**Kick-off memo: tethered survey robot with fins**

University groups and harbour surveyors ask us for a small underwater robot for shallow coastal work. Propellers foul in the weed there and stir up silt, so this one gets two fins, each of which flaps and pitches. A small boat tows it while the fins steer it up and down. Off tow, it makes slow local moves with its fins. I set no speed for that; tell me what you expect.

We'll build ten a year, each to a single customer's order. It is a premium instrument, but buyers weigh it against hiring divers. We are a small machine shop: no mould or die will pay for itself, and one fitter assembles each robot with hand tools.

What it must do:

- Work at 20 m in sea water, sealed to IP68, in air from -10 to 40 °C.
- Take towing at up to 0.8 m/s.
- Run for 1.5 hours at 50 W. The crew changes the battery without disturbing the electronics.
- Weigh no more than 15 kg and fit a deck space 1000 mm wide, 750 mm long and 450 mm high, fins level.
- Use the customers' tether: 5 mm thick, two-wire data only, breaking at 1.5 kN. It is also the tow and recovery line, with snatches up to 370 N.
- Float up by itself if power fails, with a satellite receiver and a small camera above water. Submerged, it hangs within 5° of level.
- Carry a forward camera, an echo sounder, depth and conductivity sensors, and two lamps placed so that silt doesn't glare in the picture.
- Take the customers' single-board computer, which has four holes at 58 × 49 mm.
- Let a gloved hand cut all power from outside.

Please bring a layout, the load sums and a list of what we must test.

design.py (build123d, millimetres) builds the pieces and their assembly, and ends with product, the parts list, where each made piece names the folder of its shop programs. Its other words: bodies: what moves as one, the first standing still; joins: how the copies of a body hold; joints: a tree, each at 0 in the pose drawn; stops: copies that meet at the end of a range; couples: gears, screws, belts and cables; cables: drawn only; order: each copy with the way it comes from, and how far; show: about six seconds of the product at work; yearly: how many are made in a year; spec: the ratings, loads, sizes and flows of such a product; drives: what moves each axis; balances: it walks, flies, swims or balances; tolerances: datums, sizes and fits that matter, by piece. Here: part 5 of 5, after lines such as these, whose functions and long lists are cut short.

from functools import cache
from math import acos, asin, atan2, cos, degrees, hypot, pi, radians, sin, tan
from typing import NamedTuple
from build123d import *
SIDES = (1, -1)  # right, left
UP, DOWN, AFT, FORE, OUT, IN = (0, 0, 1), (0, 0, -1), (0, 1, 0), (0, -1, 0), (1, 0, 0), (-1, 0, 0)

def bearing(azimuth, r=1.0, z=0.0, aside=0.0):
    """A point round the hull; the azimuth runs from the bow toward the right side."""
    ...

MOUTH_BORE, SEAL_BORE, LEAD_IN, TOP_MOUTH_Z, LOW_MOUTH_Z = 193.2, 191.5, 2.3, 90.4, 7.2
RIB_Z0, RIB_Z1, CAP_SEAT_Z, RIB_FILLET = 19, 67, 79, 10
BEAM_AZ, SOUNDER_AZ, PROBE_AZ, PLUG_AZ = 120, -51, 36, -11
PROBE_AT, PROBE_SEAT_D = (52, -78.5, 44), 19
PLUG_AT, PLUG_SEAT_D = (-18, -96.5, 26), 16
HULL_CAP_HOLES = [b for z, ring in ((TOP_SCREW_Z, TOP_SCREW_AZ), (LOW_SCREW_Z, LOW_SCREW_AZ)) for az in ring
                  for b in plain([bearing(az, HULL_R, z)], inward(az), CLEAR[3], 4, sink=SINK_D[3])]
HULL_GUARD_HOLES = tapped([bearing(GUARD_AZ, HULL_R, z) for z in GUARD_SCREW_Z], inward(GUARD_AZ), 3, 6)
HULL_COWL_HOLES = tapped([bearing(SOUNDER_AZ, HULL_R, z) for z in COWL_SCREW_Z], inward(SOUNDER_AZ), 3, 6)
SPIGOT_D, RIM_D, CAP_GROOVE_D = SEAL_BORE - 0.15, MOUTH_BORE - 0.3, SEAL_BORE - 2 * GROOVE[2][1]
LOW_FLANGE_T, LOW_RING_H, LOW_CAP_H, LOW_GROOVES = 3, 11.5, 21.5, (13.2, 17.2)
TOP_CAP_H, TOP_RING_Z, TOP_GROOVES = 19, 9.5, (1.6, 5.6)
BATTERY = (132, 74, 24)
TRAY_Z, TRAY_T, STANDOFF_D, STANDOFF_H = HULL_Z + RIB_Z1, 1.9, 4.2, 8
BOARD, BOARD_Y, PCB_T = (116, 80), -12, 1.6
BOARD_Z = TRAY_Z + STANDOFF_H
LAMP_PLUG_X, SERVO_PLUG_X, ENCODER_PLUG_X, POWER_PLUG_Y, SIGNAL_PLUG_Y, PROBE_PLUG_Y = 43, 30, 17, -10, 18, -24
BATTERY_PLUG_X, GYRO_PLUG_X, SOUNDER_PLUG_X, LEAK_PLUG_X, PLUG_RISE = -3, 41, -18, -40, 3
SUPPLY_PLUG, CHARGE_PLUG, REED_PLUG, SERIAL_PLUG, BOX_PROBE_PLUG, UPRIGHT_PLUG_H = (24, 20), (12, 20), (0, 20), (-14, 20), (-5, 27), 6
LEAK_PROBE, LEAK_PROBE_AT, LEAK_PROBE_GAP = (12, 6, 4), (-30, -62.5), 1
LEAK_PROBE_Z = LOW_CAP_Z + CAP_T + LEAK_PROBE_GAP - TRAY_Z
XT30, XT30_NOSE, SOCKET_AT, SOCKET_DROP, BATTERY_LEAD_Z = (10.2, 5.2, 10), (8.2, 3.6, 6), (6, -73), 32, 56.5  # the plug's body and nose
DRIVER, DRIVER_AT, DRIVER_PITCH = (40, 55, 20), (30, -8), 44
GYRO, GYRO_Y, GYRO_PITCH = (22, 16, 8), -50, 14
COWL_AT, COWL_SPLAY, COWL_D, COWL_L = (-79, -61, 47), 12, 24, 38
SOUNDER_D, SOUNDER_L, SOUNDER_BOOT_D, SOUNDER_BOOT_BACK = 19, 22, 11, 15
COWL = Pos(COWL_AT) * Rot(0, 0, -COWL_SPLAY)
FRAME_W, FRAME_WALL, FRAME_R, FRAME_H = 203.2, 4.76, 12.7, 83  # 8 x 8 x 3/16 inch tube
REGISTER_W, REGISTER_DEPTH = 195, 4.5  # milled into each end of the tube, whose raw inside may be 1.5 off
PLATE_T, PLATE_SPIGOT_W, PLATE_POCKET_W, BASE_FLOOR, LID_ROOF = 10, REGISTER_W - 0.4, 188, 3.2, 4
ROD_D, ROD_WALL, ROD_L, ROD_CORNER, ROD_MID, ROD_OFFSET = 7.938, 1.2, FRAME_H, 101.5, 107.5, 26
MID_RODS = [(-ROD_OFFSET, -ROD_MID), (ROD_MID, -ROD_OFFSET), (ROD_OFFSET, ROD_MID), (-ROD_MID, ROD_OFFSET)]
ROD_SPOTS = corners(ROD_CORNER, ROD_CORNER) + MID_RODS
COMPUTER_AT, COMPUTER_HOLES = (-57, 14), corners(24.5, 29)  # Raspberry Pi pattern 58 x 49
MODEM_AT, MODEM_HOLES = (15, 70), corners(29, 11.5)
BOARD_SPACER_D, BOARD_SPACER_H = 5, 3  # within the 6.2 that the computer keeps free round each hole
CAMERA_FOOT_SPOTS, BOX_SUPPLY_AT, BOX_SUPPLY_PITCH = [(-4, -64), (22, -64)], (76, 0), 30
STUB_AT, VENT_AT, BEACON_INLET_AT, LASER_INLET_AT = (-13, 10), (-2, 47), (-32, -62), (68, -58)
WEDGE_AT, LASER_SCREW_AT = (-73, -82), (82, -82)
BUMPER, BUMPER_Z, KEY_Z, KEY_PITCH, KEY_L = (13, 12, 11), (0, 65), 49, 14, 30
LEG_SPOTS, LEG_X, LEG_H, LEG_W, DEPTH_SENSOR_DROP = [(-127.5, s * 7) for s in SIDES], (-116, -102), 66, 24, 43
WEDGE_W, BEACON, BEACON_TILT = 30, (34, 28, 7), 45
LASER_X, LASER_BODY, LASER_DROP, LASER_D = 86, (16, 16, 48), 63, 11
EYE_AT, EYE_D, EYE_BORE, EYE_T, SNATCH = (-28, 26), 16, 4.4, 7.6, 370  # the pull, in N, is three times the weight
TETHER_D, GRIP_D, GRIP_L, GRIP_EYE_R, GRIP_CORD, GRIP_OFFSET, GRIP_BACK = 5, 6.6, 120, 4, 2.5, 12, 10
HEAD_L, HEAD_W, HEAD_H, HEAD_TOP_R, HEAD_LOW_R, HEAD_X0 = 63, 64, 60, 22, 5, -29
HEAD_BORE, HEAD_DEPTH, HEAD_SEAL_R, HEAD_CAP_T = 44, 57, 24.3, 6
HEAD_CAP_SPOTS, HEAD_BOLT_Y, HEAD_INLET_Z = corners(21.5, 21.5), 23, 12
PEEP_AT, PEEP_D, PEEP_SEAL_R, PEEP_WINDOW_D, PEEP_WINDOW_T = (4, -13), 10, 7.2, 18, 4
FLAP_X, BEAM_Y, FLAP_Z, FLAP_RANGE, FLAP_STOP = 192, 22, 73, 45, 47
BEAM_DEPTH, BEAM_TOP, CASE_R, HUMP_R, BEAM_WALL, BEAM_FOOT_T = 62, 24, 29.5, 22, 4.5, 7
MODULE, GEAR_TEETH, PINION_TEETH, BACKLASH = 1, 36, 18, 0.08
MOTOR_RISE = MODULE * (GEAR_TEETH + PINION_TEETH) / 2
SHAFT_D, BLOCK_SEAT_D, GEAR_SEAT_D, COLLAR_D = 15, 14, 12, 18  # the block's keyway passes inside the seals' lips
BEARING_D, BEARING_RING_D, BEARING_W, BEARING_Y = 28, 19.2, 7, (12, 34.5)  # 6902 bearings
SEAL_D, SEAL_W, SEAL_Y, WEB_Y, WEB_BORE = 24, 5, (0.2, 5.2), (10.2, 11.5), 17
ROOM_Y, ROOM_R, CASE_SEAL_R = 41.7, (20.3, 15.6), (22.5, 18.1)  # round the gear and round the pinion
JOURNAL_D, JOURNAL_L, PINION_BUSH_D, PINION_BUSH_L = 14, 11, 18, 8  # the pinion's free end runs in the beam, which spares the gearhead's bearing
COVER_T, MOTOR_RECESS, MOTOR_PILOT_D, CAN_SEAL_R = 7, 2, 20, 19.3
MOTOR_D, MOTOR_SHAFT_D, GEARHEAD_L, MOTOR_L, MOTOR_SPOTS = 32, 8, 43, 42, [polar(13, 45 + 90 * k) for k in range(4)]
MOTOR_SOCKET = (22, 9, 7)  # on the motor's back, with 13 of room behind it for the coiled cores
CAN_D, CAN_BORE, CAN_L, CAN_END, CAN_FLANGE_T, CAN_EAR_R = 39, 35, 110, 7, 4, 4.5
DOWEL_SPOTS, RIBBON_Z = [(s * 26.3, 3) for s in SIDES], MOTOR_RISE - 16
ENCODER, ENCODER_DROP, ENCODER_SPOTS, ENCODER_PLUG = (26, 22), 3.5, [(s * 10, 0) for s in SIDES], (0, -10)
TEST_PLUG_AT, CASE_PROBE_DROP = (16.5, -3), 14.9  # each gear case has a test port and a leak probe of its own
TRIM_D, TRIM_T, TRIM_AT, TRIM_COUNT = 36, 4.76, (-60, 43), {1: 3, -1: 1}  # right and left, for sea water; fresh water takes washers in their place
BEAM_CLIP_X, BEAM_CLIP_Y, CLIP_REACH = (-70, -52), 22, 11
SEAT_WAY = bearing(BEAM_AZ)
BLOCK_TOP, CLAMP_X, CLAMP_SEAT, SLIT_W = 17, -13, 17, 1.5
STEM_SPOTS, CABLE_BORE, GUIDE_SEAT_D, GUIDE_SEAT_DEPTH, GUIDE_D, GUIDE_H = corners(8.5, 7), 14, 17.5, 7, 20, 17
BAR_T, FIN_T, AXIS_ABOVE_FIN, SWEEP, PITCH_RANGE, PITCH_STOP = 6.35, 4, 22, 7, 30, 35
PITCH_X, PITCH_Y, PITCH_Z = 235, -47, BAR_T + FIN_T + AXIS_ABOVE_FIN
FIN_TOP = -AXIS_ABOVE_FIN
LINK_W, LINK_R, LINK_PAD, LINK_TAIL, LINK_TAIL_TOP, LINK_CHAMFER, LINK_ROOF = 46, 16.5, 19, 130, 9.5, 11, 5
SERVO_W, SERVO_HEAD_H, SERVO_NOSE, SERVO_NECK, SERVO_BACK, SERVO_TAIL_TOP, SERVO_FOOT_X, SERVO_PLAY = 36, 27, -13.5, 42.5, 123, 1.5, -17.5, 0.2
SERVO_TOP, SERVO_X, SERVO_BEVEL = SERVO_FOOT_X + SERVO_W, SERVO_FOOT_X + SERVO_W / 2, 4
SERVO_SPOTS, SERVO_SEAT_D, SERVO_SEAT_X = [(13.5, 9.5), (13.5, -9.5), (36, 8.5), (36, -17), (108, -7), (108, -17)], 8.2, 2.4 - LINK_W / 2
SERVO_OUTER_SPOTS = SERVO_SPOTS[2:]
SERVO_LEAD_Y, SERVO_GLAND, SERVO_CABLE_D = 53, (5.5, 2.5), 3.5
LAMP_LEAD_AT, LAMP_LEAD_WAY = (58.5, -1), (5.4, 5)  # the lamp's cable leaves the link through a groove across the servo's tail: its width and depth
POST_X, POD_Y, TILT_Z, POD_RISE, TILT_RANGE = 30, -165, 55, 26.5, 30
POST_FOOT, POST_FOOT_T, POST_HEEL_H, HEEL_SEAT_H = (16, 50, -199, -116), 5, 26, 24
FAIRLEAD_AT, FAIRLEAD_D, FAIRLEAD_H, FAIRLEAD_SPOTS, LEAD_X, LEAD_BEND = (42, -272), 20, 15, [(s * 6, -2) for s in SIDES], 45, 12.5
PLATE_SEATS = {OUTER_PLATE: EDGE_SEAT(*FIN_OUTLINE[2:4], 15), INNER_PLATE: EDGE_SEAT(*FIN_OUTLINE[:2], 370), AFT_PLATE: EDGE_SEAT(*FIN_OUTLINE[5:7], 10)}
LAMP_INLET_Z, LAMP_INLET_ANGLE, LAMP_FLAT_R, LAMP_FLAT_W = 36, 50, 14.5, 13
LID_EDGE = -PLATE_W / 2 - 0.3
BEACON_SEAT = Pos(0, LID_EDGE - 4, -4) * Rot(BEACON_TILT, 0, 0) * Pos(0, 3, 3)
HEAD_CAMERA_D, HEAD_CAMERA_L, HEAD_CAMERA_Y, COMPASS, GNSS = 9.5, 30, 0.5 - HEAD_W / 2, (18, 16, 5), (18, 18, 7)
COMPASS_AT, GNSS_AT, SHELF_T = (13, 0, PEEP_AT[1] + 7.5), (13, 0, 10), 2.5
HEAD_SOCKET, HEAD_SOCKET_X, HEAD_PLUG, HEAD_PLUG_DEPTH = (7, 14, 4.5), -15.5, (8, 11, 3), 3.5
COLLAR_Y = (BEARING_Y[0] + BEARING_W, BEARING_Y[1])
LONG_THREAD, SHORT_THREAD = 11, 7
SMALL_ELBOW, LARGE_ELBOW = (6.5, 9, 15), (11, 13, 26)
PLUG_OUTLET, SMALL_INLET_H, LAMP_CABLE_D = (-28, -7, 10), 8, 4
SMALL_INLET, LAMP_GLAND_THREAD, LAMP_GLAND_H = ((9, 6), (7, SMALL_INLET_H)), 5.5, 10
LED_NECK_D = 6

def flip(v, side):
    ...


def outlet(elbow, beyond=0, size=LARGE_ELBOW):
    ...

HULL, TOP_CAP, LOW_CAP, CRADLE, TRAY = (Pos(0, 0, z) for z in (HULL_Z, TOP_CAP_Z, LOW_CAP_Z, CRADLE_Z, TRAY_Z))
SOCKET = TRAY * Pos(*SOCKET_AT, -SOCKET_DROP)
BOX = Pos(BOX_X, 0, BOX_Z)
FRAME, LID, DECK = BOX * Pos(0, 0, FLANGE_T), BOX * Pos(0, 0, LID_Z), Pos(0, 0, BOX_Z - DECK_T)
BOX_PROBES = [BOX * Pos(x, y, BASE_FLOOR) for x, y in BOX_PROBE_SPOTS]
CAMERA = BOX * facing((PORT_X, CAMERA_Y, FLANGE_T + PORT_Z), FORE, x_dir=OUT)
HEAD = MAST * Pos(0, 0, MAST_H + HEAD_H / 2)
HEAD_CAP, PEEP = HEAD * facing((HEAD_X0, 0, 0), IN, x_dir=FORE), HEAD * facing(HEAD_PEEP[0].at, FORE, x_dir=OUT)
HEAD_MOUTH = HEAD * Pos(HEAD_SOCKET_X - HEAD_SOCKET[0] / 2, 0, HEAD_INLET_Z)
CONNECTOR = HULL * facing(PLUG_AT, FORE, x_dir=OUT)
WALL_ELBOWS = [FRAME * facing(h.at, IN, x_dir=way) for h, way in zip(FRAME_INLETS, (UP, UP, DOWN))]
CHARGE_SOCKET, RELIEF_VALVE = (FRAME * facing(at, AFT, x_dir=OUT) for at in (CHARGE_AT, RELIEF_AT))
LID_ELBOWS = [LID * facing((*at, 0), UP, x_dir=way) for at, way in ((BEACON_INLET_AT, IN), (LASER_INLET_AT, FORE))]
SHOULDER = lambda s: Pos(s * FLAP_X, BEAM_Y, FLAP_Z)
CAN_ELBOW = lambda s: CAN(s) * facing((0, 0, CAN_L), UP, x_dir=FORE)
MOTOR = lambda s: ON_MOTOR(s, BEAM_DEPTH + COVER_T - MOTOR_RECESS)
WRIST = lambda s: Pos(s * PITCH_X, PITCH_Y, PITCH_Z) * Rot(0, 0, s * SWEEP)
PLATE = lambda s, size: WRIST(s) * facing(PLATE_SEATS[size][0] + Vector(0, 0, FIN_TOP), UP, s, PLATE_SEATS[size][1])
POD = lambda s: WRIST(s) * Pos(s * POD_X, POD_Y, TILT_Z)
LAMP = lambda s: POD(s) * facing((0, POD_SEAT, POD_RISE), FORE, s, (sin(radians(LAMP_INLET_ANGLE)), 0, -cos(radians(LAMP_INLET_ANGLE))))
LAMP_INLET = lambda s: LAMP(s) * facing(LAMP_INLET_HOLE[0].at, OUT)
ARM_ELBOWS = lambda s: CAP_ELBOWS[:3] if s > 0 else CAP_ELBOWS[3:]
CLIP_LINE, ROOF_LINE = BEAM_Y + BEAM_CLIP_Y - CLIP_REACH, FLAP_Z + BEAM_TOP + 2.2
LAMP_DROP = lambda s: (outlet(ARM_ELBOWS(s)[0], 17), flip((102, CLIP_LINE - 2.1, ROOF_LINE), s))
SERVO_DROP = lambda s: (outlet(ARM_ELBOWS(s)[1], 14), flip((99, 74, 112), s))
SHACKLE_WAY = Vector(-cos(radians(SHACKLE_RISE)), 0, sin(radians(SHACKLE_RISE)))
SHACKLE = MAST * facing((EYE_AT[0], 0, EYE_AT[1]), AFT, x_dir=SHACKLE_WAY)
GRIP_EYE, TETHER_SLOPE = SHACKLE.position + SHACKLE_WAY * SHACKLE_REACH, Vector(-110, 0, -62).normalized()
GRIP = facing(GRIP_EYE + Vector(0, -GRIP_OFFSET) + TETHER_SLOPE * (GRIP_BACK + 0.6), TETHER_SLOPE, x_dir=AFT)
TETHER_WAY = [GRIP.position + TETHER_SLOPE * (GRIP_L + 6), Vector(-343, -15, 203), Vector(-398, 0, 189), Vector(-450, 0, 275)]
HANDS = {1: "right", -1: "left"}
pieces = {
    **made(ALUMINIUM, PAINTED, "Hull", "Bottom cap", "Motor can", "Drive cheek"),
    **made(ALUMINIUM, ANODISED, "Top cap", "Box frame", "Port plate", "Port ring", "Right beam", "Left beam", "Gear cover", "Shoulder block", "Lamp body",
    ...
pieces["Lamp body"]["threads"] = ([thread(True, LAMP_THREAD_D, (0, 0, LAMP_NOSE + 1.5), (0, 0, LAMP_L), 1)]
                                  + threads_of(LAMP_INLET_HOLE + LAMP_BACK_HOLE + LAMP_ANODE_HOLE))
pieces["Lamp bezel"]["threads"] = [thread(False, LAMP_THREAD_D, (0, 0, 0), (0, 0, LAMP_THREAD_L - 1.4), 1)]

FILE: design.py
def copies(name, count=1, first=1):
    return [f"{name}-{n}" for n in range(first, first + count)]


def sided(s, *names):
    """The copies on one side; a name may come with its count a side, and {} in a name stands for Right or Left."""
    out = []
    for name, count in (n if isinstance(n, tuple) else (n, 1) for n in names):
        out += copies(name.format(HANDS[s].title()), count, 1 if s > 0 or "{}" in name else count + 1)
    return out


def case_probe(s):
    return f"Leak probe-{2 if s > 0 else 3}"


def xyz(v):
    return [round(c, 3) + 0.0 for c in Vector(v)]


def spot(place, *at):
    return (place * Pos(*at)).position


def toward(place, way=UP):
    return spot(place, way) - place.position


bodies, joints, couples, stops, drives = {"frame": ["Hull-1"]}, [], [], [], []
# the standoffs are clinched into the tray
joins = ([[f"Standoff-{n}", "Tray-1", "press"] for n in range(1, 5)]
         + [[f"{name}-{n}", "Tie sleeve-5", "glue"] for name in ("Bumper", "Key collar") for n in (1, 2)]
         + [[f"Aft float-{n}", "Box frame-1", "glue"] for n in (1, 2)]
         + [[f"Key magnet-{n}", "Switch key-1", "glue"] for n in (1, 2)]
         + [["Switch key-1", "Tie sleeve-5", "snap"]] + [[f"{a}-1", f"{b}-1", "glue"] for a, b in (
             ("Port panel", "Box frame"), ("Side panel", "Box frame"), ("Side float", "Box frame"), ("Top float", "Box lid"), ("Lid float", "Box lid"), ("Lid tab", "Box lid"),
             ("Belly float", "Bottom cap"), ("Reed switch", "Box frame"),
             ("Acoustic beacon", "Beacon wedge"), ("Laser", "Laser holder"), ("Satellite antenna", "Head carrier"),
             ("Compass", "Head carrier"), ("Depth sensor", "Sensor leg"), ("Echo sounder", "Sounder cowl"),
             ("Leak probe", "Socket holder"), ("Battery socket", "Socket holder"), ("Head socket", "Head carrier"))]
         + [["Camera insert-1", "Head carrier-1", "press"]]  # knurled, and set with heat
         + [[probe, "Box base-1", "glue"] for probe in copies("Leak probe", 2, 4)]
         + [[f"{name} plug-1", f"{name} socket-1", "press"] for name in ("Battery", "Head")]  # held by the grip of their contacts
         + [["Tether grip-1", "Tether shackle-1", "linked"]])
for s, hand in HANDS.items():
    arm, motor, fin, pod, span_way = f"{hand} arm", f"{hand} pinion", f"{hand} fin", f"{hand} pod", xyz(toward(WRIST(s), IN))
    bodies[arm] = sided(s, "Flap shaft", ("Bearing inner ring", 2), "Block key", "Gear key", "Encoder magnet", "Flap gear", "Circlip", "Shoulder block",
                        "Clamp screw, thread lock", "Stop pin", "Stop buffer", "Cable guide",
                        "{} link", ("Link washer", 4), ("Link screw, thread lock", 4), "Pitch servo", ("Servo screw, thread lock", len(SERVO_SPOTS)),
                        ("Servo side screw, thread lock", len(SERVO_OUTER_SPOTS)), "Pivot bush")
    bodies[motor] = sided(s, "Gearmotor shaft", "Flap pinion", "Pinion set screw, thread lock")
    bodies[fin] = sided(s, "Fin", "Servo horn", "{} fin bracket", ("Horn screw, thread lock", 4), ("Pin insert", 2), "Pivot pin", ("Pin screw, thread lock", 2),
                        "Root bar", "Fin anode", "Fin anode screw", "Drive cheek", ("Cheek screw, thread lock", 3),
                        ("Lug screw, thread lock", 2), "Fin strap",
                        ("Strap screw, thread lock", 2), ("Bracket bolt, thread lock", 2), ("Foot washer", 3), ("Foot screw, thread lock", 3),
                        "Heel washer", "Heel bolt, thread lock",
                        "Outer corner plate", "Inner corner plate", "Aft corner plate", ("Corner plate screw", 6), "Fairlead", ("Fairlead screw", 2), "{} post",
                        "{} strut", "Tilt bolt", "Tilt washer", "Tilt nut")
    bodies[pod] = sided(s, "Pod shell", "Lamp body", "LED module", "Lamp window", "Lamp O-ring", "Lamp bezel", "Lamp screw, thread lock", "Lamp penetrator",
                        "Lamp anode", "Lamp anode screw")
    # the tilt bolt squeezes the pod's lug between post and strut; holds_by names one of the two faces
    joints += [{"name": f"{hand} flap", "type": "hinge", "on": "frame", "moves": arm, "at": xyz(SHOULDER(s).position), "axis": [0, -s, 0],
                "range": [-FLAP_RANGE, FLAP_RANGE]},
               {"name": f"{hand} motor", "type": "hinge", "on": "frame", "moves": motor, "at": xyz(MOTOR(s).position), "axis": [0, -s, 0]},
               {"name": f"{hand} pitch", "type": "hinge", "on": arm, "moves": fin, "at": xyz(WRIST(s).position), "axis": span_way,
                "range": [-PITCH_RANGE, PITCH_RANGE]},
               {"name": f"{hand} pod tilt", "type": "hinge", "on": fin, "moves": pod, "at": xyz(POD(s).position), "axis": span_way,
                "range": [-TILT_RANGE, TILT_RANGE], "holds_by": sided(s, "Pod shell", "{} post")}]
    stops += [{"joint": f"{hand} pod tilt", "at": end, "between": sided(s, "Pod shell", "{} post")} for end in (-TILT_RANGE, TILT_RANGE)]
    couples += [{"follows": f"{hand} motor", "drive": f"{hand} flap", "ratio": -GEAR_TEETH / PINION_TEETH, "between": sided(s, "Flap pinion", "Flap gear")}]
    # flap: 54 mN m lasting and 175 at peak, 6100 a minute at 21.6 V, through 51:1 and 2:1 at 78 per cent
    # pitch: 30 mN m lasting and 98 at peak, 11400 a minute, through 380:1 at 66 per cent.  The fin's middle is 192 from this axis and 118 from the
    # flap's, so the flap's rated torque asks 7.0 N m of it and its peak 23; drag at the full speed of either axis asks 6.2, and towing 3.4
    drives += [{"joint": f"{hand} flap", "by": sided(s, "Flap gearmotor", "Gearmotor shaft"), "rated": 4.3, "peak": 14, "speed": 360, "brake": False},
               {"joint": f"{hand} pitch", "by": sided(s, "Pitch servo", "Servo horn"), "rated": 7.5, "peak": 24, "speed": 180, "brake": False}]
    for names, into, how in (
            ([("Lip seal", 2), ("Cover dowel", 2), "Pinion bush"], "{} beam", "press"),
            ([("Bearing outer ring", 2)], "{} beam", "press"),  # a push fit, shut in by shoulder, spacer and retainer
            ([("Bearing inner ring", 2)], "Flap shaft", "press"),  # a transition fit on each side of the collar
            (["Block key", "Gear key"], "Flap shaft", "press"),  # tapped into closed keyways and shut in by their hubs
            (["Encoder magnet"], "Flap shaft", "glue"),
            (["Flap shaft"], "Shoulder block", "clamp"),
            (["Stop pin", "Cable guide"], "Shoulder block", "glue"),
            (["Stop buffer"], "Stop pin", "press"),
            (["Pivot bush"], "{} link", "press"),
            ([("Pin insert", 2)], "{} fin bracket", "press"),  # knurled, and set with heat
            (["Ribbon bush"], "Gear cover", "glue"),
            (["LED module"], "Lamp body", "glue")):
        joins += [[copy, *sided(s, into), how] for copy in sided(s, *names)]
    joins += [[case_probe(s), *sided(s, "Gear cover"), "glue"]]


# ---- Order of assembly

def put(names, way=None, travel=30):
    return {"put": [names] if isinstance(names, str) else names, **({"from": xyz(Vector(way).normalized()), "travel": travel} if way else {})}


def one_by_one(names, ways, travel=25):
    return [put(name, way, travel) for name, way in zip(names, ways)]


def group(name, steps, way, travel):
    return [{"group": name, "steps": steps}, put(f"@{name}", way, travel)]


def outward(holes):
    return [-Vector(h.way) for h in holes]

def shoulder_steps(s):
    hand, on = HANDS[s], lambda *names: sided(s, *names)
    front_bearing, rear_bearing = zip(on(("Bearing inner ring", 2)), on(("Bearing outer ring", 2)))
    seat_way = flip(SEAT_WAY, s)
    return [
        put(on("{} beam"), seat_way, 40), put(on(("Beam screw, thread lock", 4)), seat_way, 20), put(on("Pinion bush"), AFT, 35),
        *group(f"{hand} shaft", [put(on("Flap shaft")), put(list(front_bearing), FORE, 45), put(on("Bearing spacer"), AFT, 40),
                                 put(list(rear_bearing), AFT, 30), put(on("Encoder magnet"), AFT, 10), put(on("Gear key"), flip(OUT, s), 10)], AFT, 95),
        put(on("Bearing retainer"), AFT, 30), put(on(("Retainer screw, thread lock", 3)), AFT), put(on("Flap gear"), AFT), put(on("Circlip"), AFT, 15),
        *one_by_one(on(("Lip seal", 2))[::-1], [FORE] * 2, 40),
        put(on(("Cover dowel", 2)), AFT, 15), put(on("Case O-ring"), AFT, 15),
        *group(f"{hand} motor", [put(on("Gear cover")), put(on("Ribbon bush"), FORE, 10), put(on("Flap gearmotor", "Gearmotor shaft"), AFT),
                                 put(on(("Motor screw, thread lock", 4)), FORE), put(on("Flap pinion"), FORE), put(on("Pinion set screw, thread lock"), UP, 10),
                                 put(on("Encoder board"), FORE, 25), put(on(("Encoder screw", 2)), FORE, 25), put(case_probe(s), FORE, 10),
                                 put(on("Case test plug"), AFT, 10)], AFT, 35),
        put(on(("Cover screw", 3)), AFT), put(on("Can O-ring"), AFT, 100),
        # the cable goes through the can and is plugged to the motor before the can slides home
        *group(f"{hand} can", [put(on("Motor can")), put(on("Can penetrator"), AFT, 15)], AFT, 100), put(on(("Can screw", 2), "Can top screw"), AFT, 135),
        put(on("Trim bolt, thread lock"), UP, 45), put(on("{} beam float"), DOWN, 55),
        *one_by_one(copies("Trim weight", TRIM_COUNT[s], 1 if s > 0 else TRIM_COUNT[1] + 1), [DOWN] * TRIM_COUNT[s], 55), put(on("Trim nut"), DOWN)]


def arm_steps(s):
    hand, on = HANDS[s], lambda *names: sided(s, *names)
    out, fore = toward(WRIST(s), flip(OUT, s)), toward(WRIST(s), FORE)
    washers, screws = on(("Foot washer", 3)), on(("Foot screw, thread lock", 3))
    plates = [put(on(f"{name} corner plate"), toward(PLATE(s, size), OUT), 30) for name, size in zip(("Outer", "Inner", "Aft"), PLATE_SEATS)]
    # the gland and its cable go in while the lamp is open, so that the cores can be drawn out to the module
    lamp = [put(on("Lamp body")), put(on("Pod shell"), -fore, 60), put(on("Lamp screw, thread lock"), -fore, 20),
            put(on("Lamp anode"), -fore, 15), put(on("Lamp anode screw"), -fore, 20),
            put(on("Lamp penetrator"), toward(LAMP_INLET(s)), 15), put(on("LED module"), fore, 45),
            *group(f"{hand} lamp window", [put(on("Lamp window")), put(on("Lamp O-ring"), fore, 10)], fore, 12), put(on("Lamp bezel"), fore, 15)]
    return [
        put(on("Block key"), flip(OUT, s), 10),
        *group(f"{hand} link", [put(on("Shoulder block")), put(on("Stop pin"), AFT, 25), put(on("Stop buffer"), AFT, 10), put(on("Cable guide"), UP, 15),
                                put(on("{} link"), DOWN, 20), put(on(("Link washer", 4)), DOWN),
                                put(on(("Link screw, thread lock", 4)), DOWN, 40), put(on("Pivot bush"), -out, 15),
                                # the lamp's cable is threaded down the block, bare end first; the servo's plug goes up beside it
                                put(on("Pitch servo", "Servo horn"), DOWN, 45), put(on(("Servo screw, thread lock", len(SERVO_SPOTS))), -out, 15),
                                put(on(("Servo side screw, thread lock", len(SERVO_OUTER_SPOTS))), out, 15), put(on("Drive cheek"), out, 10),
                                put(on(("Horn screw, thread lock", 4)), out, 15)], FORE, 70),
        put(on("Clamp screw, thread lock"), UP, 40),
        *group(f"{hand} fin", [put(on("Root bar")), put(on("Fin anode"), out, 10), put(on("Fin anode screw"), out, 20),
                               put(on("Fin"), UP, 10), put(on(("Lug screw, thread lock", 2)), UP, 15), put(on("Fin strap"), UP, 10),
                               put(on(("Strap screw, thread lock", 2)), UP, 15),
                               *plates, put(on(("Corner plate screw", 6)), DOWN, 20), put(on("Fairlead"), UP, 10), put(on(("Fairlead screw", 2)), DOWN, 15),
                               put(on("{} fin bracket"), UP, 10), put(on(("Pin insert", 2)), -out, 10), put(on(("Bracket bolt, thread lock", 2)), UP, 55),
                               put(on("{} post"), UP, 10), put(on("Heel washer"), UP, 10), put(on("Heel bolt, thread lock"), UP, 40),
                               put(washers[:2], UP, 20), put(screws[:2], UP, 25), put(on("{} strut"), out, 30), put(washers[2:], UP, 20),
                               put(screws[2:], UP, 25)], fore, 120),
        put(on("Pivot pin"), -out, 15), put(on(("Pin screw, thread lock", 2)), -out, 12), put(on(("Cheek screw, thread lock", 3)), DOWN, 20),
        *group(f"{hand} pod", lamp, UP, 30), put(on("Tilt bolt"), -out, 55), put(on("Tilt washer"), out, 15), put(on("Tilt nut"), out, 15),
        put(on("Servo connector", "Lamp connector"), flip((1, 1, 0), s), 15), put(on(("Cable clip", 2)), UP, 10), put(on(("Clip screw", 2)), UP, 15)]


cowl_way, guard_way = bearing(SOUNDER_AZ), FORE
order = [
    put("Hull-1"), *shoulder_steps(1), *shoulder_steps(-1),
    put(["Conductivity probe-1", "Hull connector-1"], FORE), put("Probe guard-1", guard_way, 70),
    *group("sounder", [put("Sounder cowl-1"), put("Echo sounder-1", toward(COWL, FORE), 35)], cowl_way, 20),
    *one_by_one(copies("Saddle screw", 4), outward(HULL_GUARD_HOLES + HULL_COWL_HOLES)),
    *group("tray", [put("Tray-1"), put(copies("Standoff", 4), DOWN, 15), put(copies("Motor driver", 2) + ["Gyro-1"], DOWN),
                    put(copies("Unit screw, thread lock", 6), UP, 15),
                    *group("socket holder", [put("Socket holder-1"), put(["Battery socket-1", "Leak probe-1"], DOWN, 15)], DOWN, 15),
                    put(copies("Holder screw", 2), UP, 15),
                    put("Control board-1", UP, 15), put(copies("Control board screw", 4), UP, 15)], UP, 60), put(copies("Tray screw", 4), UP, 45),
    *group("top cap", [put("Top cap-1"), put("Cap O-ring-2", DOWN, 15), put("Cap O-ring-1", DOWN, 15),
                       put(copies("Arm penetrator", 4) + copies("Motor penetrator", 2), UP, 20), put(copies("Penetrator nut", 6), DOWN, 25)], UP, 25),
    # the motor cables are plugged to their drivers from below, before the battery goes in
    *group("battery", [put("Battery cradle-1"), put("Battery-1", UP), put("Battery lid-1", UP, 10),
                       put(copies("Battery lid screw", 4), UP, 15)], DOWN, 45), put(copies("Cradle screw", 4), DOWN), put("Battery plug-1", DOWN, 40),
    *group("bottom cap", [put("Bottom cap-1"), put("Belly float-1", DOWN, 15), put("Cap O-ring-3", UP, 15), put("Cap O-ring-4", UP, 15)], DOWN, 25),
    *one_by_one(copies("Cap screw", len(HULL_CAP_HOLES)), outward(HULL_CAP_HOLES), 12), put("Neck O-ring-1", UP, 10),
    *group("box base", [put("Box base-1"), put("Deck-1", DOWN, 10), put(copies("Deck screw", 4), DOWN, 12), put("Sensor leg-1", DOWN, 10),
                        put(copies("Leg screw", 2), UP, 15), put("Depth sensor-1", IN, 20),
                        put("Rubbing strip-1", FORE, 10), put(copies("Strip screw", 3), FORE, 10),
                        put("Anode-1", UP, 15), put("Anode bolt-1", UP), put("Anode nut-1", DOWN, 15)], UP, 75), put(copies("Pillar, thread lock", 4), UP, 20),
    put(copies("Board spacer", 8) + copies("Leak probe", 2, 4), UP, 10),
    put(["Computer-1", "Tether modem-1", "Computer converter-1"], UP), put(copies("Computer screw", 8) + copies("Converter screw", 2), UP),
    put("Frame O-ring-1", UP),
    *group("box frame", [put("Box frame-1"), put("Port O-ring-1", FORE, 10), put("Port plate-1", FORE, 10), put(copies("Port screw", 4), AFT, 15),
                         put("Window O-ring-1", FORE, 10), put("Port window-1", FORE, 10),
                         put("Port ring-1", FORE, 15), put(copies("Ring screw", 4) + ["Bonding screw-1"], FORE, 20), put(["Port panel-1", "Side panel-1"], FORE),
                         put(copies("Aft float", 2) + ["Reed switch-1"], AFT, 15), put("Side float-1", OUT, 15),
                         put(copies("Sensor penetrator", 2) + ["Tether penetrator-1"], IN, 20), put(copies("Penetrator nut", 3, 7), OUT, 15),
                         put(["Charge socket-1", "Relief valve-1"], AFT, 20), put(copies("Penetrator nut", 2, 10), FORE, 15)], UP, 95),
    {"group": "camera", "steps": [put("Camera bracket-1"), put("Camera-1", FORE, 10), put(copies("Camera screw", 4), FORE, 15)]},
    {"put": ["@camera"], "path": [[0, 0, 1], [0, 15, 0], [0, 0, 90]]},
    put(copies("Camera bracket screw", 2), UP, 90),
    *group("lid", [put("Box lid-1"), put("Frame O-ring-2", DOWN, 15),
                   put(["Radio antenna-1", "Vacuum test plug-1", "Top float-1", "Lid float-1", "Beacon wedge-1"] + copies("Short penetrator", 2), UP, 20),
                   put("Acoustic beacon-1", toward(BEACON_SEAT), 15), put("Lid tab-1", FORE, 10),
                   *group("laser", [put("Laser holder-1"), put("Laser-1", AFT, 20)], FORE, 45), put(copies("Lid fitting screw", 2), UP, 15),
                   *group("mast", [put("Mast head-1"), put("Mast-1", DOWN, 10), put(copies("Mast top screw", 2), DOWN, 55)], UP, 10),
                   put(copies("Mast washer", 4), UP, 10), put(copies("Mast screw", 4), UP, 20),
                   *group("head carrier", [put("Head carrier-1"), put("Camera insert-1", IN, 20), put("Compass-1", FORE), put("Satellite antenna-1", UP, 15),
                                           put("Head socket-1", UP, 15)], IN, 65),
                   put("Surface camera-1", FORE, 35), put("Camera set screw-1", IN, 30),
                   # the penetrator goes into the loose cap, and its cores are plugged in before the cap is shut
                   {"group": "head cap", "steps": [put("Head cap-1"), put("Head penetrator-1", IN, 15)]},
                   put("Head plug-1", IN, 15), put("Head O-ring-1", IN, 10), put("@head cap", IN, 10), put(copies("Head screw", 4), IN, 20),
                   put("Head window O-ring-1", FORE, 10), put("Head window-1", FORE, 10), put("Window frame-1", FORE, 10),
                   put(copies("Head screw", 2, 5), FORE, 20)], UP, 100),
    *group("key post", [put("Tie sleeve-5"), put("Key collar-1", DOWN, 45), put("Bumper-1", DOWN, 15), put("Key collar-2", UP, 30), put("Bumper-2", UP, 25)], FORE, 20),
    *[put(f"Tie sleeve-{n}", (x, y, 0), 20) for n, (x, y) in enumerate(ROD_SPOTS, 1) if n != 5], put(copies("Tie bolt", 8), UP, 100),
    *group("key", [put("Switch key-1"), put(copies("Key magnet", 2), IN, 25)], IN, 15),
    *arm_steps(1), *arm_steps(-1), put("Tether shackle-1", SHACKLE_WAY, 20), put("Shackle pin, thread lock-1", AFT, 20),
    {"put": ["Tether grip-1", "Tether knot-1"], "in_place": "tied"}]


# ---- Cables

def run(d, points, body="frame"):
    """A cable that is laid along these points on one body, with each corner bent to a radius of 3.3 d."""
    points = [Vector(p) for p in points]
    ways = [(b - a).normalized() for a, b in zip(points, points[1:])]
    laid = [(points[0], ways[0])]
    for corner, before, after in zip(points[1:], ways, ways[1:]):
        half = radians(before.get_angle(after)) / 2
        reach, sag = 3.3 * d * tan(half), 3.3 * d * (1 / cos(half) - 1)
        laid += [(corner - before * reach, before)] + [(corner + (after - before).normalized() * sag,
                                                        (before + after).normalized())] * (half > 0.45) + [(corner + after * reach, after)]
    laid.append((points[-1], ways[-1]))
    return [[body, xyz(at), xyz(way)] for (at, way), (then, _) in zip(laid, laid[1:] + [(None, None)]) if then is None or (then - at).length > 0.3]


def cable(d, *runs, finish="black rubber"):
    """Runs on bodies, one after the other; between two of them the cable hangs free."""
    return {"d": d, "finish": finish, "through": [point for body, points in runs for point in run(d, points, body)]}


def lead(d, *points, finish="black rubber"):
    return cable(d, ("frame", points), finish=finish)


def pair(d, across, *points):
    """The red and the black core of a supply, side by side."""
    return [lead(d, *[Vector(p) + Vector(across) * s for p in points], finish=finish) for s, finish in ((1, RED), (-1, "black rubber"))]


def arch_over(start, height, end):
    return start, (*tuple(start)[:2], height), (*tuple(end)[:2], height), end


PLUG_Z, TOP_PLUG_Z = BOARD_Z + PCB_T + PLUG_RISE, BOARD_Z + PCB_T + UPRIGHT_PLUG_H
PLUG_DEPTH, POWER_PLUG_DEPTH = 4, 10  # how far a lead reaches into its socket
AFT_EDGE, FRONT_EDGE, SIDE_EDGE = BOARD_Y + BOARD[1] / 2, BOARD_Y - BOARD[1] / 2, BOARD[0] / 2
DRIVER_Z, DRIVER_SIDE = TRAY_Z - 12, DRIVER_AT[0] + DRIVER[0] / 2
COMPUTER, MODEM = (BOX * Pos(*at, PLATE_T + BOARD_SPACER_H + PCB_T) for at in (COMPUTER_AT, MODEM_AT))
BOX_SUPPLY = BOX * Pos(*BOX_SUPPLY_AT, PLATE_T + PCB_T)
HEADER = lambda y: spot(COMPUTER, 24.5, y, 8.5)
UPRIGHT = lambda at: (at[0], at[1] + BOARD_Y, TOP_PLUG_Z)
INSIDE = lambda elbow, beyond=0, x=0: spot(elbow, x, 0, -LONG_THREAD - beyond)
gland = lambda elbow, beyond=0: outlet(elbow, beyond, SMALL_ELBOW)
RED, GREY = "red rubber", "grey rubber"

# Supply rails; all fuses are on the control board
#   battery, 21.6 V (25.2 V full), by a 15 A plug and fuse: the main relay, the key's reed switch (fuse 0.25 A), and the charge socket (1.5 A, diode, fuse 2 A)
#   main rail, 21.6 V, 12.6 A with all at their peak, behind the 16 A relay and a soft start, which charges the rail's 1.3 mF with 1.1 A:
#     two motor drivers, 3 A each from the rail and 6 A in the windings (fuses 5 A); two pitch servos, 2 A each at their rating, and limited to 2.6 A from the rail
#     and 6 A in the windings (fuses 3 A); two lamps, 0.3 A each (fuses 0.5 A); computer converter, 0.6 A (fuse 1.5 A); the board's 5 V converter, 0.2 A (fuse 0.5 A)
#   5 V, 4 A from the computer converter: computer, tether modem, both cameras; 3.3 V from the computer's header: its sensors, beacon and laser
#   5 V, 1 A and 3.3 V on the control board: controller, encoders, gyro, probes, echo sounder
# Flap motor: its driver, by the 6 mm motor cable (three phases, Hall sensors, and the flap encoder and the gear case's leak probe, which go on to the controller)
# Pitch servo: a pulse output of the controller, by the 3.5 mm cable.  Lamp: a MOSFET of the control board, by the 4 mm cable
# Key: its reed switch feeds the relay's coil, so that pulling it cuts the drives and all else
# Five leak probes, gyro, conductivity probe, echo sounder: inputs of the controller
# Mast head: one cable of eight cores, which parts in the box: the camera to a USB socket, compass and satellite receiver to I2C and 3.3 V on the header
# Depth sensor, beacon, laser, main camera: the computer, which talks to the controller by a serial lead, to the boat by the tether, and on deck by radio
# Leads to the caps, the lid and the motors are cut 120 longer than drawn, so that these come clear before they are unplugged
# A cable's cores run on unbroken through its penetrator, and get their plugs after it; it is drawn to each end of it, and the tether runs on to the boat
probe_end, connector_end = spot(HULL, PROBE_AT) + Vector(0, 12), spot(HULL, PLUG_AT) + Vector(0, 12)
leak_lead = spot(TRAY, *LEAK_PROBE_AT, LEAK_PROBE_Z) + Vector(0, -LEAK_PROBE[1] / 2, 3)
boot, reed = spot(HULL * COWL, 0, SOUNDER_BOOT_BACK - COWL_L, -COWL_D / 2 - 11.5), spot(FRAME, MID_RODS[0][0] - 20, FRAME_WALL + 6 - FRAME_W / 2, KEY_Z)
head_inlet, depth_sensor = HEAD_CAP * Pos(0, HEAD_INLET_Z, HEAD_CAP_T), spot(DECK, LEG_X[1] - 17, 0, -DEPTH_SENSOR_DROP)
socket_back = HEAD_SOCKET_X + HEAD_SOCKET[0] / 2
beacon, laser = LID * Pos(WEDGE_AT[0], 0) * BEACON_SEAT, LID * Pos(LASER_X, LID_EDGE - 4)
cables = [
    *pair(3, (2.5, 0), (SOCKET_AT[0], -BATTERY[1] / 2, BATTERY_LEAD_Z), (*SOCKET_AT, BATTERY_LEAD_Z), spot(SOCKET, 0, 0, -XT30[2])),
    *pair(3, (2.5, 0), spot(SOCKET, 0, 0, XT30[2]), spot(SOCKET, 0, 0, XT30[2] + 6), (BATTERY_PLUG_X, -76, PLUG_Z),
          (BATTERY_PLUG_X, FRONT_EDGE + POWER_PLUG_DEPTH, PLUG_Z)),
    lead(2, (GYRO[0] / 2, GYRO_Y, TRAY_Z - 4), (22, GYRO_Y, TRAY_Z - 4), (22, -78, TRAY_Z - 4), (22, -78, PLUG_Z), (GYRO_PLUG_X, -64, PLUG_Z),
         (GYRO_PLUG_X, FRONT_EDGE, PLUG_Z), finish=GREY),
    lead(2, probe_end, probe_end + Vector(0, 16), (73, BOARD_Y + PROBE_PLUG_Y, probe_end.Z), (73, BOARD_Y + PROBE_PLUG_Y, PLUG_Z),
         (SIDE_EDGE, BOARD_Y + PROBE_PLUG_Y, PLUG_Z), finish=GREY),
    lead(3.5, connector_end, (SOUNDER_PLUG_X, -72, connector_end.Z), (SOUNDER_PLUG_X, -72, PLUG_Z), (SOUNDER_PLUG_X, FRONT_EDGE + PLUG_DEPTH, PLUG_Z)),
    lead(1.5, leak_lead, leak_lead + Vector(0, -5.5), (LEAK_PLUG_X, -69, 100), (LEAK_PLUG_X, -69, PLUG_Z), (LEAK_PLUG_X, FRONT_EDGE, PLUG_Z), finish=GREY),
    *[lead(1.5, *arch_over(spot(probe, 0, 0, LEAK_PROBE[2]), 190, Vector(UPRIGHT(BOX_PROBE_PLUG)) + Vector(0, s)), finish=GREY)
      for probe, s in zip(BOX_PROBES, SIDES)],
    *pair(1.8, (-1, 1), *arch_over(UPRIGHT(SUPPLY_PLUG), 205, spot(BOX_SUPPLY, -4, 0, 10))),
    *pair(1.8, (0, 1.25), *arch_over(spot(BOX_SUPPLY, 4, -7, 10), 212, HEADER(-22))),
    *pair(1.5, (1, 0.5), *arch_over(spot(BOX_SUPPLY, 4, 7, 10), 210, spot(MODEM, 22, 0, 10))),
    lead(3.5, INSIDE(CHARGE_SOCKET), INSIDE(CHARGE_SOCKET, 36), (CHARGE_PLUG[0], 50, CHARGE_SOCKET.position.Z),
         (*UPRIGHT(CHARGE_PLUG)[:2], CHARGE_SOCKET.position.Z), UPRIGHT(CHARGE_PLUG)),
    lead(2, *arch_over(UPRIGHT(SERIAL_PLUG), 204, HEADER(-6)), finish=GREY),
    lead(1.5, UPRIGHT(REED_PLUG), (*UPRIGHT(REED_PLUG)[:2], reed.Z), reed + Vector(0, 70), reed, finish=GREY),
    lead(3, spot(COMPUTER, -18, 54, 7), spot(COMPUTER, -18, 74, 7), spot(MODEM, -54, 18, 7), spot(MODEM, -37, 0, 7), spot(MODEM, -25, 0, 7),
         finish="blue rubber"),
    lead(2.5, spot(COMPUTER, 0, 54, 12), spot(COMPUTER, 0, 66, 12), (COMPUTER.position.X, 80, INSIDE(WALL_ELBOWS[0]).Z),
         INSIDE(WALL_ELBOWS[0], COMPUTER.position.X - INSIDE(WALL_ELBOWS[0]).X), INSIDE(WALL_ELBOWS[0])),
    lead(1.5, *[at + Vector(0, -2.2) for at in (INSIDE(WALL_ELBOWS[0]), INSIDE(WALL_ELBOWS[0], 25))], HEADER(-18) + Vector(0, 0, 28), HEADER(-18), finish=GREY),
    lead(2.5, INSIDE(WALL_ELBOWS[1]), INSIDE(WALL_ELBOWS[1], 20), (-85, 45, 219), spot(MODEM, 16, 0, 36), spot(MODEM, 16, 0, 10), finish=GREY),
    lead(2, INSIDE(WALL_ELBOWS[2]), INSIDE(WALL_ELBOWS[2], 10), HEADER(2) + Vector(-30, 0, 13), HEADER(2) + Vector(0, 0, 13), HEADER(2), finish=GREY),
    lead(2, *arch_over(spot(LID_ELBOWS[0], 0, 0, -SHORT_THREAD), 240, HEADER(12)), finish=GREY),
    lead(1.5, *arch_over(spot(LID_ELBOWS[1], 0, 0, -SHORT_THREAD), 233, HEADER(-14)), finish=GREY),
    lead(1.2, *arch_over(spot(LID, *STUB_AT, -9), 249, spot(COMPUTER, -20, 0, 0))),
    lead(0.3, CAMERA.position, spot(CAMERA, 0, 0, -30), spot(COMPUTER, 0, -24, 25), spot(COMPUTER, 0, -24, 0), finish="white rubber"),
    lead(2.5, spot(HEAD, HEAD_X0, 0, HEAD_INLET_Z), spot(HEAD_MOUTH, HEAD_PLUG_DEPTH - HEAD_PLUG[0], 0, 0), finish=GREY),
    lead(1.5, *[spot(HEAD, at) for at in ((socket_back, 5, HEAD_INLET_Z), (-6, 5, HEAD_INLET_Z), (-6, 8, PEEP_AT[1]), (PEEP_AT[0], 8, PEEP_AT[1]),
                                          (PEEP_AT[0], HEAD_CAMERA_Y + HEAD_CAMERA_L, PEEP_AT[1]))], finish=GREY),
    lead(1.5, *[spot(HEAD, x, -5, z) for x, z in ((socket_back, HEAD_INLET_Z), (-5, HEAD_INLET_Z), (-5, COMPASS_AT[2] + 2.5),
                                                  (COMPASS_AT[0] - COMPASS[0] / 2, COMPASS_AT[2] + 2.5))], finish=GREY),
    lead(1.5, spot(HEAD, socket_back, 0, HEAD_INLET_Z), spot(HEAD, GNSS_AT[0] - GNSS[0] / 2, 0, HEAD_INLET_Z), finish=GREY),
    lead(3.5, boot, boot + Vector(0, 0, -15.5), spot(CONNECTOR, PLUG_OUTLET) + Vector(-12, 0), spot(CONNECTOR, PLUG_OUTLET)),
    lead(2.5, spot(head_inlet, 0, 0, SMALL_INLET_H), spot(head_inlet, 0, 0, 23), (-153, 0, 312), (-139, -6, 281), gland(WALL_ELBOWS[0], 12),
         gland(WALL_ELBOWS[0])),
    lead(2.5, gland(WALL_ELBOWS[2]), gland(WALL_ELBOWS[2], 16), depth_sensor + Vector(-16, -22), depth_sensor + Vector(-14, 0), depth_sensor),
    lead(2.5, gland(LID_ELBOWS[0]), gland(LID_ELBOWS[0], 16), spot(beacon, 10, 26, 3.5), spot(beacon, 10, BEACON[1] / 2, 3.5)),
    lead(2.5, gland(LID_ELBOWS[1]), gland(LID_ELBOWS[1], 6), spot(laser, 0, 0, 12), spot(laser, 0, 0, LASER_D / 2 - LASER_DROP)),
    lead(TETHER_D, outlet(WALL_ELBOWS[1]), outlet(WALL_ELBOWS[1], 18), GRIP.position - TETHER_SLOPE * 38, *TETHER_WAY, finish="#d8dcd8 plastic")]
LOOP_Y, LOOP_Z, guide_top = 76, 123, FLAP_Z + BLOCK_TOP + GUIDE_H - PITCH_Z
for s, hand in HANDS.items():
    arm, fin, pod = f"{hand} arm", f"{hand} fin", f"{hand} pod"
    lamp_elbow, servo_elbow, motor_elbow = ARM_ELBOWS(s)
    beside, in_link, in_case = (lambda *at: flip(at, s)), (lambda x, y, z: spot(WRIST(s), s * x, y, z)), (lambda x, y, z: spot(SHOULDER(s), x, y, z))
    # from the last clip to the guide both cables hang free, in a loop of 145 or more, where the flap's lowest position needs 125
    over_shoulder = lambda aside: [beside(FLAP_X + BEAM_CLIP_X[1] + 19 - aside, CLIP_LINE + aside, ROOF_LINE),
                                   beside(FLAP_X - 28 - aside, LOOP_Y + 2 * aside, LOOP_Z), beside(FLAP_X + 6 + aside, LOOP_Y - 24 + aside, LOOP_Z + 4 + aside / 2)]
    to_board = lambda elbow, x, aside=0: [INSIDE(elbow, 0, aside), INSIDE(elbow, INSIDE(elbow).Z - PLUG_Z, aside), beside(x, AFT_EDGE + 7, PLUG_Z),
                                          beside(x, AFT_EDGE - PLUG_DEPTH, PLUG_Z)]
    to_driver = lambda y, depth: [beside(SIDE_EDGE - depth, BOARD_Y + y, PLUG_Z), beside(84, BOARD_Y + y, PLUG_Z), beside(84, BOARD_Y + y, DRIVER_Z),
                                  beside(DRIVER_SIDE, BOARD_Y + y, DRIVER_Z)]
    can_end, ribbon_z, plug_y = BEAM_DEPTH + COVER_T + CAN_L - CAN_END, RIBBON_Z - 0.75, BEAM_DEPTH - PCB_T - 1.2
    ribbon = lambda x: [in_case(x, can_end, MOTOR_RISE - 3.5), in_case(x, can_end - 3, MOTOR_RISE - 3.5), in_case(x, can_end - 3, ribbon_z), in_case(x, plug_y, ribbon_z)]
    fairlead_y, fin_z = FAIRLEAD_AT[1] + FAIRLEAD_D / 2 - LEAD_BEND, FIN_TOP + 2.2
    cables += [
        *pair(2.2, (0, -2 * s), *to_driver(POWER_PLUG_Y, POWER_PLUG_DEPTH)), lead(3, *to_driver(SIGNAL_PLUG_Y, PLUG_DEPTH), finish=GREY),
        *pair(1.5, (1.25, 0), *to_board(lamp_elbow, LAMP_PLUG_X)), *pair(1.5, (2.5, 0), *to_board(servo_elbow, SERVO_PLUG_X)),
        lead(1.5, *to_board(servo_elbow, SERVO_PLUG_X), finish=GREY),
        lead(1.5, *to_board(motor_elbow, ENCODER_PLUG_X, -2.5), finish=GREY),
        lead(4, INSIDE(motor_elbow, 0, 1.5), INSIDE(motor_elbow, INSIDE(motor_elbow).Z - DRIVER_Z, 1.5), beside(DRIVER_AT[0], 45, DRIVER_Z),
             beside(DRIVER_AT[0], DRIVER_AT[1] + DRIVER[1] / 2, DRIVER_Z)),
        lead(6, outlet(motor_elbow), outlet(motor_elbow, 25), outlet(motor_elbow, 25) + Vector(0, 0, -99), outlet(CAN_ELBOW(s), 21), outlet(CAN_ELBOW(s))),
        lead(4, in_case(0, can_end, MOTOR_RISE), spot(MOTOR(s), 0, 0, GEARHEAD_L + MOTOR_L + MOTOR_SOCKET[2])),
        lead(0.6, *ribbon(0.35), in_case(5.8, plug_y, 4), in_case(5.8, plug_y, ENCODER_PLUG[1]), in_case(2.5, plug_y, ENCODER_PLUG[1]), finish=GREY),
        lead(0.6, *ribbon(-0.35), in_case(-5.8, plug_y, 4), in_case(-5.8, plug_y, -CASE_PROBE_DROP + 5), in_case(-4, plug_y, -CASE_PROBE_DROP), finish=GREY),
        cable(SERVO_CABLE_D, ("frame", [outlet(servo_elbow), *SERVO_DROP(s), beside(106, CLIP_LINE + 2.1, ROOF_LINE), *over_shoulder(2.1)]),
              (arm, [in_link(SERVO_X, SERVO_LEAD_Y, z) for z in (guide_top, SERVO_TAIL_TOP + SERVO_GLAND[1])])),
        cable(LAMP_CABLE_D, ("frame", [outlet(lamp_elbow), *LAMP_DROP(s), *over_shoulder(-2.1)]),
              (arm, [in_link(-1.5, LAMP_LEAD_AT[0], guide_top), in_link(-1.5, *LAMP_LEAD_AT), in_link(LINK_W / 2 + 8, *LAMP_LEAD_AT),
                     in_link(LINK_W / 2 + 13, LAMP_LEAD_AT[0] - 10, LAMP_LEAD_AT[1] - 1)]),
              (fin, [in_link(LEAD_X, POST_FOOT[3] - 2, fin_z), in_link(LEAD_X, POST_FOOT[2], fin_z), in_link(FAIRLEAD_AT[0], FAIRLEAD_AT[1] + 22, fin_z),
                     in_link(FAIRLEAD_AT[0], fairlead_y, fin_z), in_link(FAIRLEAD_AT[0], fairlead_y, FIN_TOP + FAIRLEAD_H + 4)]),
              (pod, [spot(LAMP_INLET(s), 0, 0, LAMP_GLAND_H + 2), spot(LAMP(s), LED_NECK_D / 2, 0, LAMP_INLET_Z)]))]


def stroke(flap, pitch, seconds):
    return {"move": {f"{hand} {axis}": value for hand in HANDS.values() for axis, value in (("flap", flap), ("pitch", pitch))}, "seconds": seconds}


product = {
    "name": "Finned underwater robot",
    "yearly": 10,
    "pieces": pieces, "bodies": bodies, "joins": joins, "joints": joints, "stops": stops, "couples": couples, "drives": drives, "cables": cables,
    "order": order,
    "balances": True,  # it swims

    "tolerances": {
        # spigot and bore are 0.15 to 0.3 apart, and the O-rings are squeezed 18 to 22 per cent
        "Hull": {"general": "ISO 2768-mK", "features": [{"at": [SEAL_BORE / 2, 0, z], "size": "H8", "ra": 0.8} for z in (RIB_Z0 - 4, CAP_SEAT_Z + 4)]
                 + [{"at": [0, MOUTH_BORE / 2, z], "size": "H10"} for z in (LOW_MOUTH_Z - 0.2, TOP_MOUTH_Z + 0.2)]},
        **{name: {"general": "ISO 2768-mK",
                  "features": [{"at": [SPIGOT_D / 2, 0, grooves[1] - 0.6], "size": "h8"}, {"at": [0, RIM_D / 2, rim], "size": "h10"}]
                  + [{"at": [CAP_GROOVE_D / 2, 0, z + 1], "size": "h9", "ra": 1.6} for z in grooves]}
           for name, grooves, rim in (("Top cap", TOP_GROOVES, TOP_CAP_H - 2), ("Bottom cap", LOW_GROOVES, LOW_FLANGE_T + 2))},
        "Box frame": {"general": "ISO 2768-mK", "features": [{"at": [(FRAME_W + REGISTER_W) / 4, 0, z], "place": 0.05, "ra": 1.6} for z in (0, FRAME_H)]},
        "Tie sleeve": {"general": "ISO 2768-mK", "datums": [[(ROD_D - ROD_WALL) / 2, 0, 0], [ROD_D / 2, 0, ROD_L / 2]],
                       "features": [{"at": [(ROD_D - ROD_WALL) / 2, 0, ROD_L], "place": 0.03}]},
        **{f"{hand.title()} beam": {"general": "ISO 2768-mK", "datums": [[s * 26, BEAM_DEPTH, 15], [0, COLLAR_Y[0], BEARING_D / 2]],
                                    "features": [{"at": [0, COLLAR_Y[0], BEARING_D / 2], "size": "H7", "ra": 1.6},
                                                 {"at": [0, SEAL_Y[1], SEAL_D / 2], "size": "H8"},
                                                 {"at": [0, ROOM_Y - PINION_BUSH_L / 2, MOTOR_RISE + PINION_BUSH_D / 2], "size": "H7", "position": 0.04}]}
           for s, hand in HANDS.items()},
        "Flap shaft": {"general": "ISO 2768-mK", "features": [{"at": [-SHAFT_D / 2, 0, y + BEARING_W / 2], "size": "js5", "ra": 0.4} for y in BEARING_Y]},
        "Gear cover": {"general": "ISO 2768-mK", "features": [{"at": [MOTOR_PILOT_D / 2, MOTOR_RISE, COVER_T - MOTOR_RECESS - 1], "size": "H7",
                                                               "position": 0.05}]}},
    "show": [{"light": True, "seconds": 0.3}, stroke(-30, 10, 0.6), stroke(44, 10, 0.45), stroke(44, -10, 0.7), stroke(-30, -10, 0.45),
             stroke(-30, 10, 0.7), stroke(44, 10, 0.45),
             stroke(10, -25, 1.0), {"move": {f"{hand} pod tilt": 25 for hand in HANDS.values()}, "seconds": 0.6}, stroke(0, 0, 0.8)],
    "spec": {"grams": 10700,
             "depth_m": 20, "ip": 68, "volts": 21.6, "watts": 50, "run_hours": 1.5, "use": "outdoor, sea water", "celsius": [-10, 40],
             # the water's load on each fin at a towing speed of 0.8 m/s is spread over it, and the fin flexes
             "loads": [{"on": f"Fin-{n}", "newtons": 18, "way": [0, 0, 1], "at": xyz(spot(WRIST(s), s * 50, -190, FIN_TOP))} for n, s in enumerate(SIDES, 1)]
             + [{"on": "Mast-1", "newtons": SNATCH, "way": xyz(SHACKLE_WAY), "at": xyz(SHACKLE.position)}]},
}
